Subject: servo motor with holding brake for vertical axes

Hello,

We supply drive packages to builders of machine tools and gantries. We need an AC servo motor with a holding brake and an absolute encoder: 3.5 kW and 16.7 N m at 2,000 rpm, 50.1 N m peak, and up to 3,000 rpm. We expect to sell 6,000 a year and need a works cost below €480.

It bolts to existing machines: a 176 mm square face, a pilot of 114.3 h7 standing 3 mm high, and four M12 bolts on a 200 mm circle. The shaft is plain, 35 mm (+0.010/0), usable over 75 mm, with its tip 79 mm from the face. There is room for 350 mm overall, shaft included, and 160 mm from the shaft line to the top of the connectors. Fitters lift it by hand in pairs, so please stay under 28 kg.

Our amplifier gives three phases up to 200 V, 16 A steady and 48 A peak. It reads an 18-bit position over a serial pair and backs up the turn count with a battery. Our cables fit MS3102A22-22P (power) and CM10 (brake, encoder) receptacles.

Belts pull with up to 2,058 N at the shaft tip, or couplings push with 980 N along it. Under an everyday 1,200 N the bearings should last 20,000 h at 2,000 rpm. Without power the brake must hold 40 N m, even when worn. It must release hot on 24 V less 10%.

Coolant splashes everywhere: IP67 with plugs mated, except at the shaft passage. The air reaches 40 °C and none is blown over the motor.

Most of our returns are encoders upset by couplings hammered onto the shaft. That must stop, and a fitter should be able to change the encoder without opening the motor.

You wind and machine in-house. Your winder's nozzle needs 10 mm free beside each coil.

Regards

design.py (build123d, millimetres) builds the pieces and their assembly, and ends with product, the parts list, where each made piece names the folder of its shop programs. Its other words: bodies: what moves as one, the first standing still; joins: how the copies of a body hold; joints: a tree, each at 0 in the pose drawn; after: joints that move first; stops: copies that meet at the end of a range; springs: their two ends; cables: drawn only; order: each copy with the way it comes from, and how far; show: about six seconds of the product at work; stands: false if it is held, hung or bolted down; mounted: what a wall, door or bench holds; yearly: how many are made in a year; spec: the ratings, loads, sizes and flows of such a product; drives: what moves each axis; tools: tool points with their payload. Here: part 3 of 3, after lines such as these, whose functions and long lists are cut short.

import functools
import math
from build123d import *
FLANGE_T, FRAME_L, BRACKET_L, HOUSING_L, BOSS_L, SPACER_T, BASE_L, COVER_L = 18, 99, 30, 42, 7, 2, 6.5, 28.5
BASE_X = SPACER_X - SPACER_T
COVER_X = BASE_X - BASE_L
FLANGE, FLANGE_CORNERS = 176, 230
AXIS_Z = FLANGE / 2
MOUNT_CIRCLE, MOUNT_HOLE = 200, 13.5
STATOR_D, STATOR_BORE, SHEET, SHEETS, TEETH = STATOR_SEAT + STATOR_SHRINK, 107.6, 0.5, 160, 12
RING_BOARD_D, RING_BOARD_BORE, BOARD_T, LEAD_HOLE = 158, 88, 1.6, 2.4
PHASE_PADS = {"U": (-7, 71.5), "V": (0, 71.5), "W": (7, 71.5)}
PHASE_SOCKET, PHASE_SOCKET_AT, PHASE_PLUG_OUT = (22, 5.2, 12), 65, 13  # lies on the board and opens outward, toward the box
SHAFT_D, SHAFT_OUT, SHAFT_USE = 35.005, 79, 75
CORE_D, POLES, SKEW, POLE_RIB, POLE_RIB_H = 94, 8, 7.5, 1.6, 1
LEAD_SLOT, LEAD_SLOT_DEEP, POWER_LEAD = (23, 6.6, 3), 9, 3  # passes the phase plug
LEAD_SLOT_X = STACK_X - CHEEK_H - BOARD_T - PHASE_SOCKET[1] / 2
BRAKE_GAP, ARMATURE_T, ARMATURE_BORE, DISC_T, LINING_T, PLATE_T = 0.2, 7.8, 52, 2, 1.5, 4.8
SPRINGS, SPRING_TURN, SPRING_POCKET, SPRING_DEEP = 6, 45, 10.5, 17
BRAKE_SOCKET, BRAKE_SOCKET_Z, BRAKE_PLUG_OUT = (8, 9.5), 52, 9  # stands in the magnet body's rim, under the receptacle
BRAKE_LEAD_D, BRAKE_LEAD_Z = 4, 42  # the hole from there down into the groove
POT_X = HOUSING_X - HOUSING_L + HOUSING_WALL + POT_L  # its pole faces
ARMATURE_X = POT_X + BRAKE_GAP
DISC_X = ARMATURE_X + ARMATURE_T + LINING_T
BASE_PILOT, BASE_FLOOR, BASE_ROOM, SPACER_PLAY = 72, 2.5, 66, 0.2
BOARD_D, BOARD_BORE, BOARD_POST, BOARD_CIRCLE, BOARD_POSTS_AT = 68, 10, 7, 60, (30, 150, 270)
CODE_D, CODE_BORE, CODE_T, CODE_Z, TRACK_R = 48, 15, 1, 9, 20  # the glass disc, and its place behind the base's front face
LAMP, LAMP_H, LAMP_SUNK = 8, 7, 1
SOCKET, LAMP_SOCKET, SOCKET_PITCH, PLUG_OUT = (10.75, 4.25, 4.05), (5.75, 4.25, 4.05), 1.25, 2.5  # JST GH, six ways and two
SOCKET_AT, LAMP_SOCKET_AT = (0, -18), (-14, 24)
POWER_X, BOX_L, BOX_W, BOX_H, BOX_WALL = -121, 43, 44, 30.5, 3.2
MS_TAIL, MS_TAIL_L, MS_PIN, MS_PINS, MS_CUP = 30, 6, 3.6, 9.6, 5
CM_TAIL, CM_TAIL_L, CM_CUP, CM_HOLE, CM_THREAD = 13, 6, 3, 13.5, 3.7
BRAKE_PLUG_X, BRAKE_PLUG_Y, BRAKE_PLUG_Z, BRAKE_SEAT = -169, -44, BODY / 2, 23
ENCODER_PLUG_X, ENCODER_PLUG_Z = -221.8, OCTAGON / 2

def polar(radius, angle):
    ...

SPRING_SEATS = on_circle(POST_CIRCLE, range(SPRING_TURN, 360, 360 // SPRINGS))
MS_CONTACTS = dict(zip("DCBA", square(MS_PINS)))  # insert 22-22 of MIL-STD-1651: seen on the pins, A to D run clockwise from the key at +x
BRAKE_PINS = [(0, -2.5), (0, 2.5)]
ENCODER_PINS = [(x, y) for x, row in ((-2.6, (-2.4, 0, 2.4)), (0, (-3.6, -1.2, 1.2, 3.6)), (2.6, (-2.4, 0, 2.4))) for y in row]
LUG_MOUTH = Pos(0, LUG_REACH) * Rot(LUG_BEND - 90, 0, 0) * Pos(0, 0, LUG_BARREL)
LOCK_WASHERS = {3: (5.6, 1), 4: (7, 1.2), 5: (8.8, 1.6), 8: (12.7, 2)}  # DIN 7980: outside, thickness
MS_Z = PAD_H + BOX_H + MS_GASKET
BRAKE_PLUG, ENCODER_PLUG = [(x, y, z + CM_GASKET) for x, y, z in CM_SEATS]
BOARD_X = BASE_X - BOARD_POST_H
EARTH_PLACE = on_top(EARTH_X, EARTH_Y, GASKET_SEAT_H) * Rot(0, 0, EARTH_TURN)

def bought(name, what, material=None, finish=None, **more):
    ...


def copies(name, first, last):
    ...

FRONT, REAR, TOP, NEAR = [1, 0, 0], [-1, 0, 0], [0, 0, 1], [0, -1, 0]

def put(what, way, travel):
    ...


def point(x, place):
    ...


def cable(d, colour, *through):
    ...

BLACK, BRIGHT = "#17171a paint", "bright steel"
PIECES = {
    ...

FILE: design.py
    **bought("Small gasket", "flange gasket for CM10 receptacle, nitrile", "rubber NBR", "black rubber", grams=0.2),
    **bought("Earth lug", "bare ring terminal 2.5 mm2, M4, bent 45 degrees", "copper", "tin", grams=1.5),
    **bought("Hot sign", "hot-surface warning sticker W017, polyester, sides of 25, to 120 C", "PET", "#f4c20d plastic", grams=0.1),
    **bought("Sealing washer", "bonded seal M3, 3.6 x 7.5 x 1, nitrile", "zinc steel", "zinc steel", grams=0.2),
    **bought("Bolt washer", "shim ring 8 x 14 x 1, steel, DIN 988", "steel", "zinc steel", grams=0.8),
    **bought("Gap shim", "shim ring 4 x 8 x 0.5, steel, DIN 988", "steel", BRIGHT, grams=0.15),
    **bought("Spindle ring", "shim ring 8 x 14 x 1, steel, DIN 988", "steel", BRIGHT, grams=0.8),
    **bought("Code shim", "shim ring 8 x 14 x 0.5, steel, DIN 988", "steel", BRIGHT, grams=0.4),
    **bought("Base screw", "ISO4762 M4x16", finish="stainless steel"),  # A2, which leads little heat past the spacer
}
for size, (outside, thickness) in LOCK_WASHERS.items():
    PIECES |= bought(f"M{size} washer", f"spring lock washer M{size}, DIN 7980, square section, {size + 0.1} x {outside} x {thickness}", "zinc steel", "zinc steel")
for name, what in {
    "Flange screw": "ISO4762 M8x25", "Bracket screw": "ISO4762 M8x50", "Housing screw": "ISO4762 M8x80", "Brake screw": "ISO4762 M8x20",
    "Retainer screw": "ISO4762 M3x30", "Plate screw": "ISO10642 M4x25", "Port plug": "ISO7380 M5x6",
    "Earth screw": "ISO4762 M4x8", "Hub screw": "ISO4762 M4x10", "Board screw": "ISO7045 M3x8", "Cover screw": "ISO7045 M3x14",
    "Box screw": "ISO4762 M5x14", "Power screw": "ISO7045 M3x10", "Receptacle screw": "ISO7045 M2.5x5",
}.items():
    PIECES |= bought(name, what, finish="zinc steel")

LAMINATIONS, COILS, MAGNETS = copies("Stator lamination", 1, SHEETS), copies("Coil", 1, TEETH), copies("Magnet", 1, 2 * POLES)
INSULATORS = copies("Tooth insulator", 1, 2 * TEETH)
JOINS = [
    *[[a, b, "glue"] for a, b in zip(LAMINATIONS, LAMINATIONS[1:])],  # bonding varnish
    *[[sheet, "Frame-1", "press"] for sheet in LAMINATIONS],  # the frame is shrunk on
    *[[half, LAMINATIONS[0 if k < TEETH else -1], "glue"] for k, half in enumerate(INSULATORS)],  # pushed on, then held by coil and resin
    *[[coil, "Connection board-1", "solder"] for coil in COILS],
    ["Stator resin-1", LAMINATIONS[0], "glue"], ["Stator resin-1", "Connection board-1", "glue"],
    ["Phase socket-1", "Connection board-1", "solder"], ["Phase plug-1", "Phase socket-1", "press"],
    ["Rotor core-1", "Shaft-1", "press"], ["Rotor core-2", "Shaft-1", "press"], ["Brake hub-1", "Shaft-1", "press"],
    ["Balance ring-1", "Rotor core-1", "glue"], ["Balance ring-2", "Rotor core-2", "glue"],
    *[[magnet, f"Rotor core-{1 + k // POLES}", "glue"] for k, magnet in enumerate(MAGNETS)],
    *[["Magnet band-1", magnet, "glue"] for magnet in MAGNETS],
    ["Front bearing inner-1", "Shaft-1", "press"], ["Rear bearing inner-1", "Shaft-1", "press"],
    ["Front bearing outer-1", "Flange-1", "press"], ["Front seal-1", "Flange-1", "press"], ["Bearing liner-1", "Rear bracket-1", "press"],
    ["Brake coil-1", "Magnet body-1", "glue"], ["Brake socket-1", "Magnet body-1", "glue"], ["Brake plug-1", "Brake socket-1", "press"],
    ["Brake lining-1", "Brake disc-1", "glue"], ["Brake lining-2", "Brake disc-1", "glue"],
    *[[ring, "Encoder spindle-1", "press"] for ring in (*copies("Spindle bearing inner", 1, 2), "Encoder hub-1")],
    *[[ring, "Encoder base-1", "glue"] for ring in copies("Spindle bearing outer", 1, 2)],  # bonded under the wave washer's preload
    ["Encoder coupling-1", "Encoder spindle-1", "clamp"], ["Encoder coupling-1", "Shaft-1", "clamp"],
    ["Code disc-1", "Encoder hub-1", "glue"], ["Turn magnet-1", "Encoder hub-1", "glue"],
    ["Light source-1", "Encoder base-1", "glue"],
    ["Encoder spacer-1", "Encoder base-1", "glue"],  # all round, which seals it, in a fixture that centres it on the bearing bore
    *[[dowel, "Encoder base-1", "press"] for dowel in copies("Board dowel", 1, 2)],
    ["Lamp socket-1", "Encoder board-1", "solder"], ["Lamp plug-1", "Lamp socket-1", "press"],
    ["Detector-1", "Encoder board-1", "solder"], ["Board socket-1", "Encoder board-1", "solder"], ["Board plug-1", "Board socket-1", "press"],
    ["Dust cap-1", "Brake receptacle-1", "press"], ["Dust cap-2", "Encoder receptacle-1", "press"],
    ["Label-1", "Brake housing-1", "glue"], ["Hot sign-1", "Brake housing-1", "glue"],
]

ORDER = [
    {"put": ["Frame-1"]},
    put("Port plug-1", NEAR, 10),
    {"group": "star ring", "steps": [{"put": ["Connection board-1"]}, put("Phase socket-1", REAR, 5)]},
    {"group": "wound stator", "steps": [
        {"put": LAMINATIONS[:1]},
        *[put(sheet, REAR, 5) for sheet in LAMINATIONS[1:]],
        put(INSULATORS[:TEETH], FRONT, 45),
        put(INSULATORS[TEETH:], REAR, 45),
        {"put": COILS, "in_place": "wound"},  # one web is cut and the chain opened out; once wound, it is closed round a mandrel and laser-welded there
        put("@star ring", REAR, 10),
        {"put": ["Stator resin-1"], "in_place": "poured"},
    ]},
    put("@wound stator", REAR, 110),  # the frame's spigots get their last cut after this, from the stator's bore
    {"group": "rotor", "steps": [
        {"put": ["Shaft-1"]},
        put("Balance ring-1", REAR, 145),
        put("Core key-1", TOP, 40),
        put("Rotor core-1", REAR, 145),
        put(MAGNETS[:POLES], REAR, 145),
        put("Rotor core-2", REAR, 105),
        put(MAGNETS[POLES:], REAR, 105),
        put("Balance ring-2", REAR, 65),
        {"put": ["Magnet band-1"], "in_place": "wound"},
        put(["Rear bearing inner-1", "Rear bearing outer-1"], REAR, 60),
        put("Rear circlip-1", REAR, 45),
        put("Hub key-1", TOP, 50),
    ]},
    {"group": "front end", "steps": [
        {"put": ["Flange-1"]},
        put(["Front bearing inner-1", "Front bearing outer-1"], REAR, 30),
        put("Bearing retainer-1", REAR, 10),
        put(copies("Sealing washer", 1, 4), FRONT, 15),
        put(copies("Retainer screw", 1, 4), FRONT, 45),
        put("@rotor", REAR, 120),  # the inner ring stands on a sleeve, through the seal's bore
        put("Front circlip-1", FRONT, 95),
        put("Front seal-1", FRONT, 90),
    ]},
    put("Frame O-ring-1", FRONT, 10),
    put("@front end", FRONT, 170),
    put(copies("M8 washer", 1, 4), FRONT, 20),
    put(copies("Flange screw", 1, 4), FRONT, 40),
    put("Frame O-ring-2", REAR, 65),
    {"group": "rear end", "steps": [{"put": ["Rear bracket-1"]}, put("Bearing liner-1", FRONT, 30), put("Wave washer-1", FRONT, 30)]},  # the liner is bored in place; grease keeps the washer on its floor
    put("@rear end", REAR, 65),
    put(copies("M8 washer", 5, 6), REAR, 20),
    put(copies("Bracket screw", 1, 2), REAR, 65),
    put("Brake hub-1", REAR, 35),
    put("Hub circlip-1", REAR, 15),
    {"group": "friction disc", "steps": [{"put": ["Brake disc-1"]}, put("Brake lining-1", REAR, 5), put("Brake lining-2", FRONT, 5)]},

    {"group": "brake", "steps": [
        {"put": ["Magnet body-1"]},
        put("Brake coil-1", FRONT, 20),
        put("Brake socket-1", TOP, 20),
        put(copies("Brake spring", 1, SPRINGS), FRONT, 20),
        put(copies("Brake post", 1, 3), FRONT, 10),
        put("Armature-1", FRONT, 20),
        put("@friction disc", FRONT, 15),  # centred by a mandrel until the plate is screwed down
        put(copies("Gap shim", 1, 3), FRONT, 5),
        put("Brake plate-1", FRONT, 10),
        put(copies("Plate screw", 1, 3), FRONT, 30),
    ]},
    {"group": "brake end", "steps": [  # the brake lies on its plate, so that the O-rings lie open on top
        {"put": ["@brake"]},
        put(copies("Bolt O-ring", 1, 3), REAR, 5),
        put("Brake housing-1", REAR, 45),
        put(copies("Bolt washer", 1, 3), REAR, 15),
        put(copies("M8 washer", 11, 13), REAR, 15),
        put(copies("Brake screw", 1, 3), REAR, 30),
        put("Brake plug-1", TOP, 40),
        put("Small gasket-1", TOP, 10),
        put("Brake receptacle-1", TOP, 15),
        put(copies("Receptacle screw", 1, 4), TOP, 20),
    ]},
    put("Housing O-ring-1", REAR, 35),
    put("@brake end", REAR, 40),  # released by 24 V at its receptacle, while the shaft is turned slowly to find the spline
    put(copies("M8 washer", 7, 10), REAR, 30),
    put(copies("Housing screw", 1, 4), REAR, 110),
    {"group": "spindle", "steps": [{"put": ["Encoder spindle-1"]}, put(["Spindle bearing inner-1", "Spindle bearing outer-1"], REAR, 25), put("Spindle ring-1", REAR, 20)]},
    {"group": "read head", "steps": [{"put": ["Encoder board-1"]}, put(["Detector-1", "Mask-1"], FRONT, 5), put(["Board socket-1", "Lamp socket-1"], REAR, 5)]},
    {"group": "encoder", "steps": [  # built, set and tested as a unit; it comes off whole for work on the brake
        {"put": ["Encoder base-1"]},
        put("Encoder spacer-1", FRONT, 15),
        put(copies("Board dowel", 1, 2), REAR, 10),
        put("Light source-1", REAR, 20),
        put(["Spindle bearing inner-2", "Spindle bearing outer-2"], FRONT, 20),
        put("Spindle wave washer-1", FRONT, 15),
        put("@spindle", FRONT, 25),
        put("Code shim-1", REAR, 15),
        put("Encoder hub-1", REAR, 15),
        put("M4 washer-6", REAR, 10),
        put("Hub screw-1", REAR, 20),
        put("Code disc-1", REAR, 15),  # its tracks are centred within 0.003 on the turning spindle, under a microscope, before the glue sets
        put("Turn magnet-1", REAR, 15),
        put("@read head", REAR, 10),
        put(copies("Board screw", 1, 3), REAR, 15),
        put(["Board plug-1", "Lamp plug-1"], REAR, 10),
        put("Encoder O-ring-2", REAR, 20),
        put("Encoder cover-1", REAR, 25),
        put(copies("M3 washer", 1, 4), REAR, 25),
        put(copies("Cover screw", 1, 4), REAR, 35),
        put("Small gasket-2", TOP, 10),
        put("Encoder receptacle-1", TOP, 15),
        put(copies("Receptacle screw", 5, 8), TOP, 20),
        put("Encoder O-ring-1", FRONT, 25),
        put("Encoder coupling-1", FRONT, 10),
    ]},
    put("@encoder", REAR, 35),
    put(copies("M4 washer", 1, 4), REAR, 35),
    put(copies("Base screw", 1, 4), REAR, 45),
    {"group": "box", "steps": [
        {"put": ["Power box-1"]},
        put("Power gasket-1", TOP, 10),
        put(["Power receptacle-1", *copies("Power pin", 1, 4)], TOP, 20),
        put(copies("Power screw", 1, 4), TOP, 35),
    ]},
    put("Box gasket-1", TOP, 15),
    put("Phase plug-1", TOP, 25),
    put("Earth lug-1", TOP, 10),
    put("M4 washer-5", TOP, 15),
    put("Earth screw-1", TOP, 20),
    put("@box", TOP, 15),
    put(copies("M5 washer", 1, 4), TOP, 30),
    put(copies("Box screw", 1, 4), TOP, 45),
    put(copies("Dust cap", 1, 2), TOP, 12),
    put("Label-1", NEAR, 5),
    put("Hot sign-1", NEAR, 5),
]

# Supplies; the amplifier and the 24 V unit stand in the machine's cabinet, and their cables end at the receptacles.
#   Winding: amplifier, three phases to 200 V, 16 A rated and 48 A peak; U, V, W on power pins A, B, C; leads of 2.5 mm2 to the phase plug, whose socket stands on the connection board.
#   The cabinet's 30 A breaker and the amplifier's overload trip protect the winding; the motor is never wired to the mains.
#   Earth: power pin D; a lead of 2.5 mm2 to the earth screw on the rear bracket.
#   Brake: 24 V DC, 1.4 A, through the amplifier's brake relay and the stop button in series; two leads of 0.5 mm2 from the brake receptacle to the brake plug, two from its socket to the coil.
#   Encoder: 5 V, 0.1 A and 3.6 V, 0.02 mA of battery from the amplifier, RS-485 pair and shield; six leads from the encoder receptacle to the board's plug.
#   Light source: 20 mA from the encoder board, two leads to the lamp plug. The stop button also opens the amplifier's mains contactor.
# Each receptacle comes to the motor with its leads and plug on. Those of power and brake are 30 longer than drawn, to be plugged in with the receptacle held aside
CUPS = {pin: (POWER_X + x, y, AXIS_Z + MS_Z - MS_TAIL_L - MS_CUP) for pin, (x, y) in MS_CONTACTS.items()}
BRAKE_CUP_Z, ENCODER_CUP_Z = (AXIS_Z + plug[2] - CM_TAIL_L - CM_CUP for plug in (BRAKE_PLUG, ENCODER_PLUG))
PHASE_PLUG_END, BRAKE_PLUG_END = PHASE_SOCKET_AT + PHASE_SOCKET[2] + PHASE_PLUG_OUT, BRAKE_SOCKET_Z + BRAKE_SOCKET[1] + BRAKE_PLUG_OUT
PLUG_END = BOARD_X - BOARD_T - SOCKET[2] - PLUG_OUT
SERVICE_LOOP = 16  # lets the cover come off far enough to reach the plug
PLUG_WAYS = [SOCKET_AT[0] + (k - 2.5) * SOCKET_PITCH for k in range(6)]
LAMP_WAYS, LAMP_LEAD_AT = [LAMP_SOCKET_AT[0] + side * SOCKET_PITCH / 2 for side in (-1, 1)], 119  # where the leads go round the board's edge
EARTH_LEAD = Plane(EARTH_PLACE * LUG_MOUTH)
CABLES = [
    *[cable(POWER_LEAD, colour, (point(LEAD_SLOT_X, (pad[0], PHASE_PLUG_END)), TOP), (CUPS[pin], TOP))
      for colour, pad, pin in zip(("red", "white", "black"), PHASE_PADS.values(), "ABC")],
    cable(POWER_LEAD, "green", (EARTH_LEAD.origin, EARTH_LEAD.z_dir), (CUPS["D"], TOP)),
    *[cable(1.5, "yellow", *[(point(BRAKE_PLUG_X + side, (BRAKE_PLUG_Y, z)), TOP) for z in (BRAKE_LEAD_Z + 1.5, BRAKE_SOCKET_Z)]) for side in (-0.9, 0.9)],
    *[cable(1.5, "yellow", (point(BRAKE_PLUG_X, (BRAKE_PLUG_Y + y / 2, BRAKE_PLUG_END)), TOP), ((BRAKE_PLUG_X, BRAKE_PLUG_Y + y, BRAKE_CUP_Z), TOP)) for _, y in BRAKE_PINS],
    *[cable(1, colour, (point(PLUG_END, (way, SOCKET_AT[1])), REAR), (point(PLUG_END - 6, (way, SOCKET_AT[1] + 6)), TOP),
            (point(PLUG_END - 6, (way + SERVICE_LOOP, 8)), TOP), ((ENCODER_PLUG_X + ENCODER_PINS[pin][0], ENCODER_PINS[pin][1], ENCODER_CUP_Z), TOP))
      for way, colour, pin in zip(PLUG_WAYS, ("red", "black", "orange", "blue", "violet", "green"), (3, 0, 4, 5, 2, 6))],
    *[cable(0.8, colour, (point(BASE_X - 2, (-LAMP / 2, TRACK_R + side)), NEAR), (point(BASE_X - BASE_L, polar(BASE_ROOM / 2 - 3, LAMP_LEAD_AT - side)), [-1, *polar(1, LAMP_LEAD_AT)]),
            *[(point(x, polar(BOARD_D / 2 + 1.2, LAMP_LEAD_AT - side)), REAR) for x in (BOARD_X, PLUG_END)], (point(PLUG_END, (way, LAMP_SOCKET_AT[1])), FRONT))
      for colour, side, way in zip(("red", "black"), (-1, 1), LAMP_WAYS)],
]

product = {
    "name": "AC servo motor 3.5 kW with holding brake",
    "yearly": 6000,
    "pieces": PIECES,
    "bodies": {
        "stator": ["Frame-1"],
        "rotor": ["Shaft-1", "Core key-1", "Hub key-1", "Rotor core-1", "Rotor core-2", *MAGNETS, "Magnet band-1", "Balance ring-1", "Balance ring-2",
                  "Front bearing inner-1", "Rear bearing inner-1", "Front circlip-1", "Rear circlip-1", "Hub circlip-1", "Brake hub-1",
                  "Encoder coupling-1", "Encoder spindle-1", *copies("Spindle bearing inner", 1, 2), "Spindle ring-1", "Code shim-1", "Encoder hub-1", "Code disc-1", "Turn magnet-1", "M4 washer-6", "Hub screw-1"],
        "armature": ["Armature-1"],
        "friction disc": ["Brake disc-1", "Brake lining-1", "Brake lining-2"],
    },
    "joins": JOINS,
    "joints": [
        {"name": "shaft", "type": "hinge", "on": "stator", "moves": "rotor", "at": [0, 0, AXIS_Z], "axis": FRONT, "after": {"brake": BRAKE_GAP, "disc float": BRAKE_GAP / 2}},
        {"name": "brake", "type": "slide", "on": "stator", "moves": "armature", "at": [ARMATURE_X, 0, AXIS_Z], "axis": REAR, "range": [0, BRAKE_GAP]},
        {"name": "disc float", "type": "slide", "on": "rotor", "moves": "friction disc", "at": [DISC_X, 0, AXIS_Z], "axis": REAR, "range": [0, BRAKE_GAP], "after": {"brake": BRAKE_GAP}},
    ],
    "stops": [
        {"joint": "brake", "at": 0, "between": ["Armature-1", "Brake lining-1"]},
        {"joint": "brake", "at": BRAKE_GAP, "between": ["Armature-1", "Magnet body-1"]},
        {"joint": "disc float", "at": 0, "between": ["Brake lining-2", "Brake plate-1"]},
        {"joint": "disc float", "at": BRAKE_GAP, "between": ["Brake lining-1", "Armature-1"]},
    ],
    "springs": [{"copy": f"Brake spring-{k + 1}", "from": ["stator", point(POT_X - SPRING_DEEP, p)], "to": ["armature", point(ARMATURE_X, p)]} for k, p in enumerate(SPRING_SEATS)],
    "drives": [
        {"joint": "shaft", "by": [LAMINATIONS[0], MAGNETS[0]], "rated": 16.7, "peak": 50.1, "speed": 18000, "brake": True},
    ],
    "tools": [{"on": "Shaft-1", "at": [SHAFT_OUT, 0, AXIS_Z], "payload_kg": 210}],  # no load is lifted: this is the 2,058 N that a belt or pinion may put across the tip
    "cables": CABLES,
    "order": ORDER,
    "show": [
        {"move": {"brake": BRAKE_GAP}, "seconds": 0.3},
        {"move": {"disc float": BRAKE_GAP / 2}, "seconds": 0.2},
        {"move": {"shaft": 1080}, "seconds": 2.5},
        {"move": {"shaft": 810}, "seconds": 1},
        {"move": {"shaft": 0}, "seconds": 1.7},
        {"move": {"disc float": 0}, "seconds": 0.1},
        {"move": {"brake": 0}, "seconds": 0.2},
    ],
    "stands": False,
    "mounted": ["Flange-1"],
    "spec": {
        "size": [SHAFT_OUT - COVER_X + COVER_L, FLANGE, AXIS_Z + 141],
        "grams": 25000,
        "mates": [["Flange-1", f"PCD {MOUNT_CIRCLE}"]],
        "volts": 200, "watts": 3500, "ip": 67,  # watts at the shaft; IP67 with the plugs mated, and not at the shaft's passage
        "loads": [
            # The greatest loads allowed, one at a time; the bearings last 20,000 h at 2,000 rpm under a steady 1,300 N at the tip
            {"on": "Shaft-1", "newtons": 2058, "way": [0, 0, -1], "at": [SHAFT_OUT, 0, AXIS_Z]},
            {"on": "Shaft-1", "newtons": 980, "way": REAR, "at": [SHAFT_OUT, 0, AXIS_Z]},
            {"joint": "shaft", "newton_metres": 50.1},
        ],
    },
}
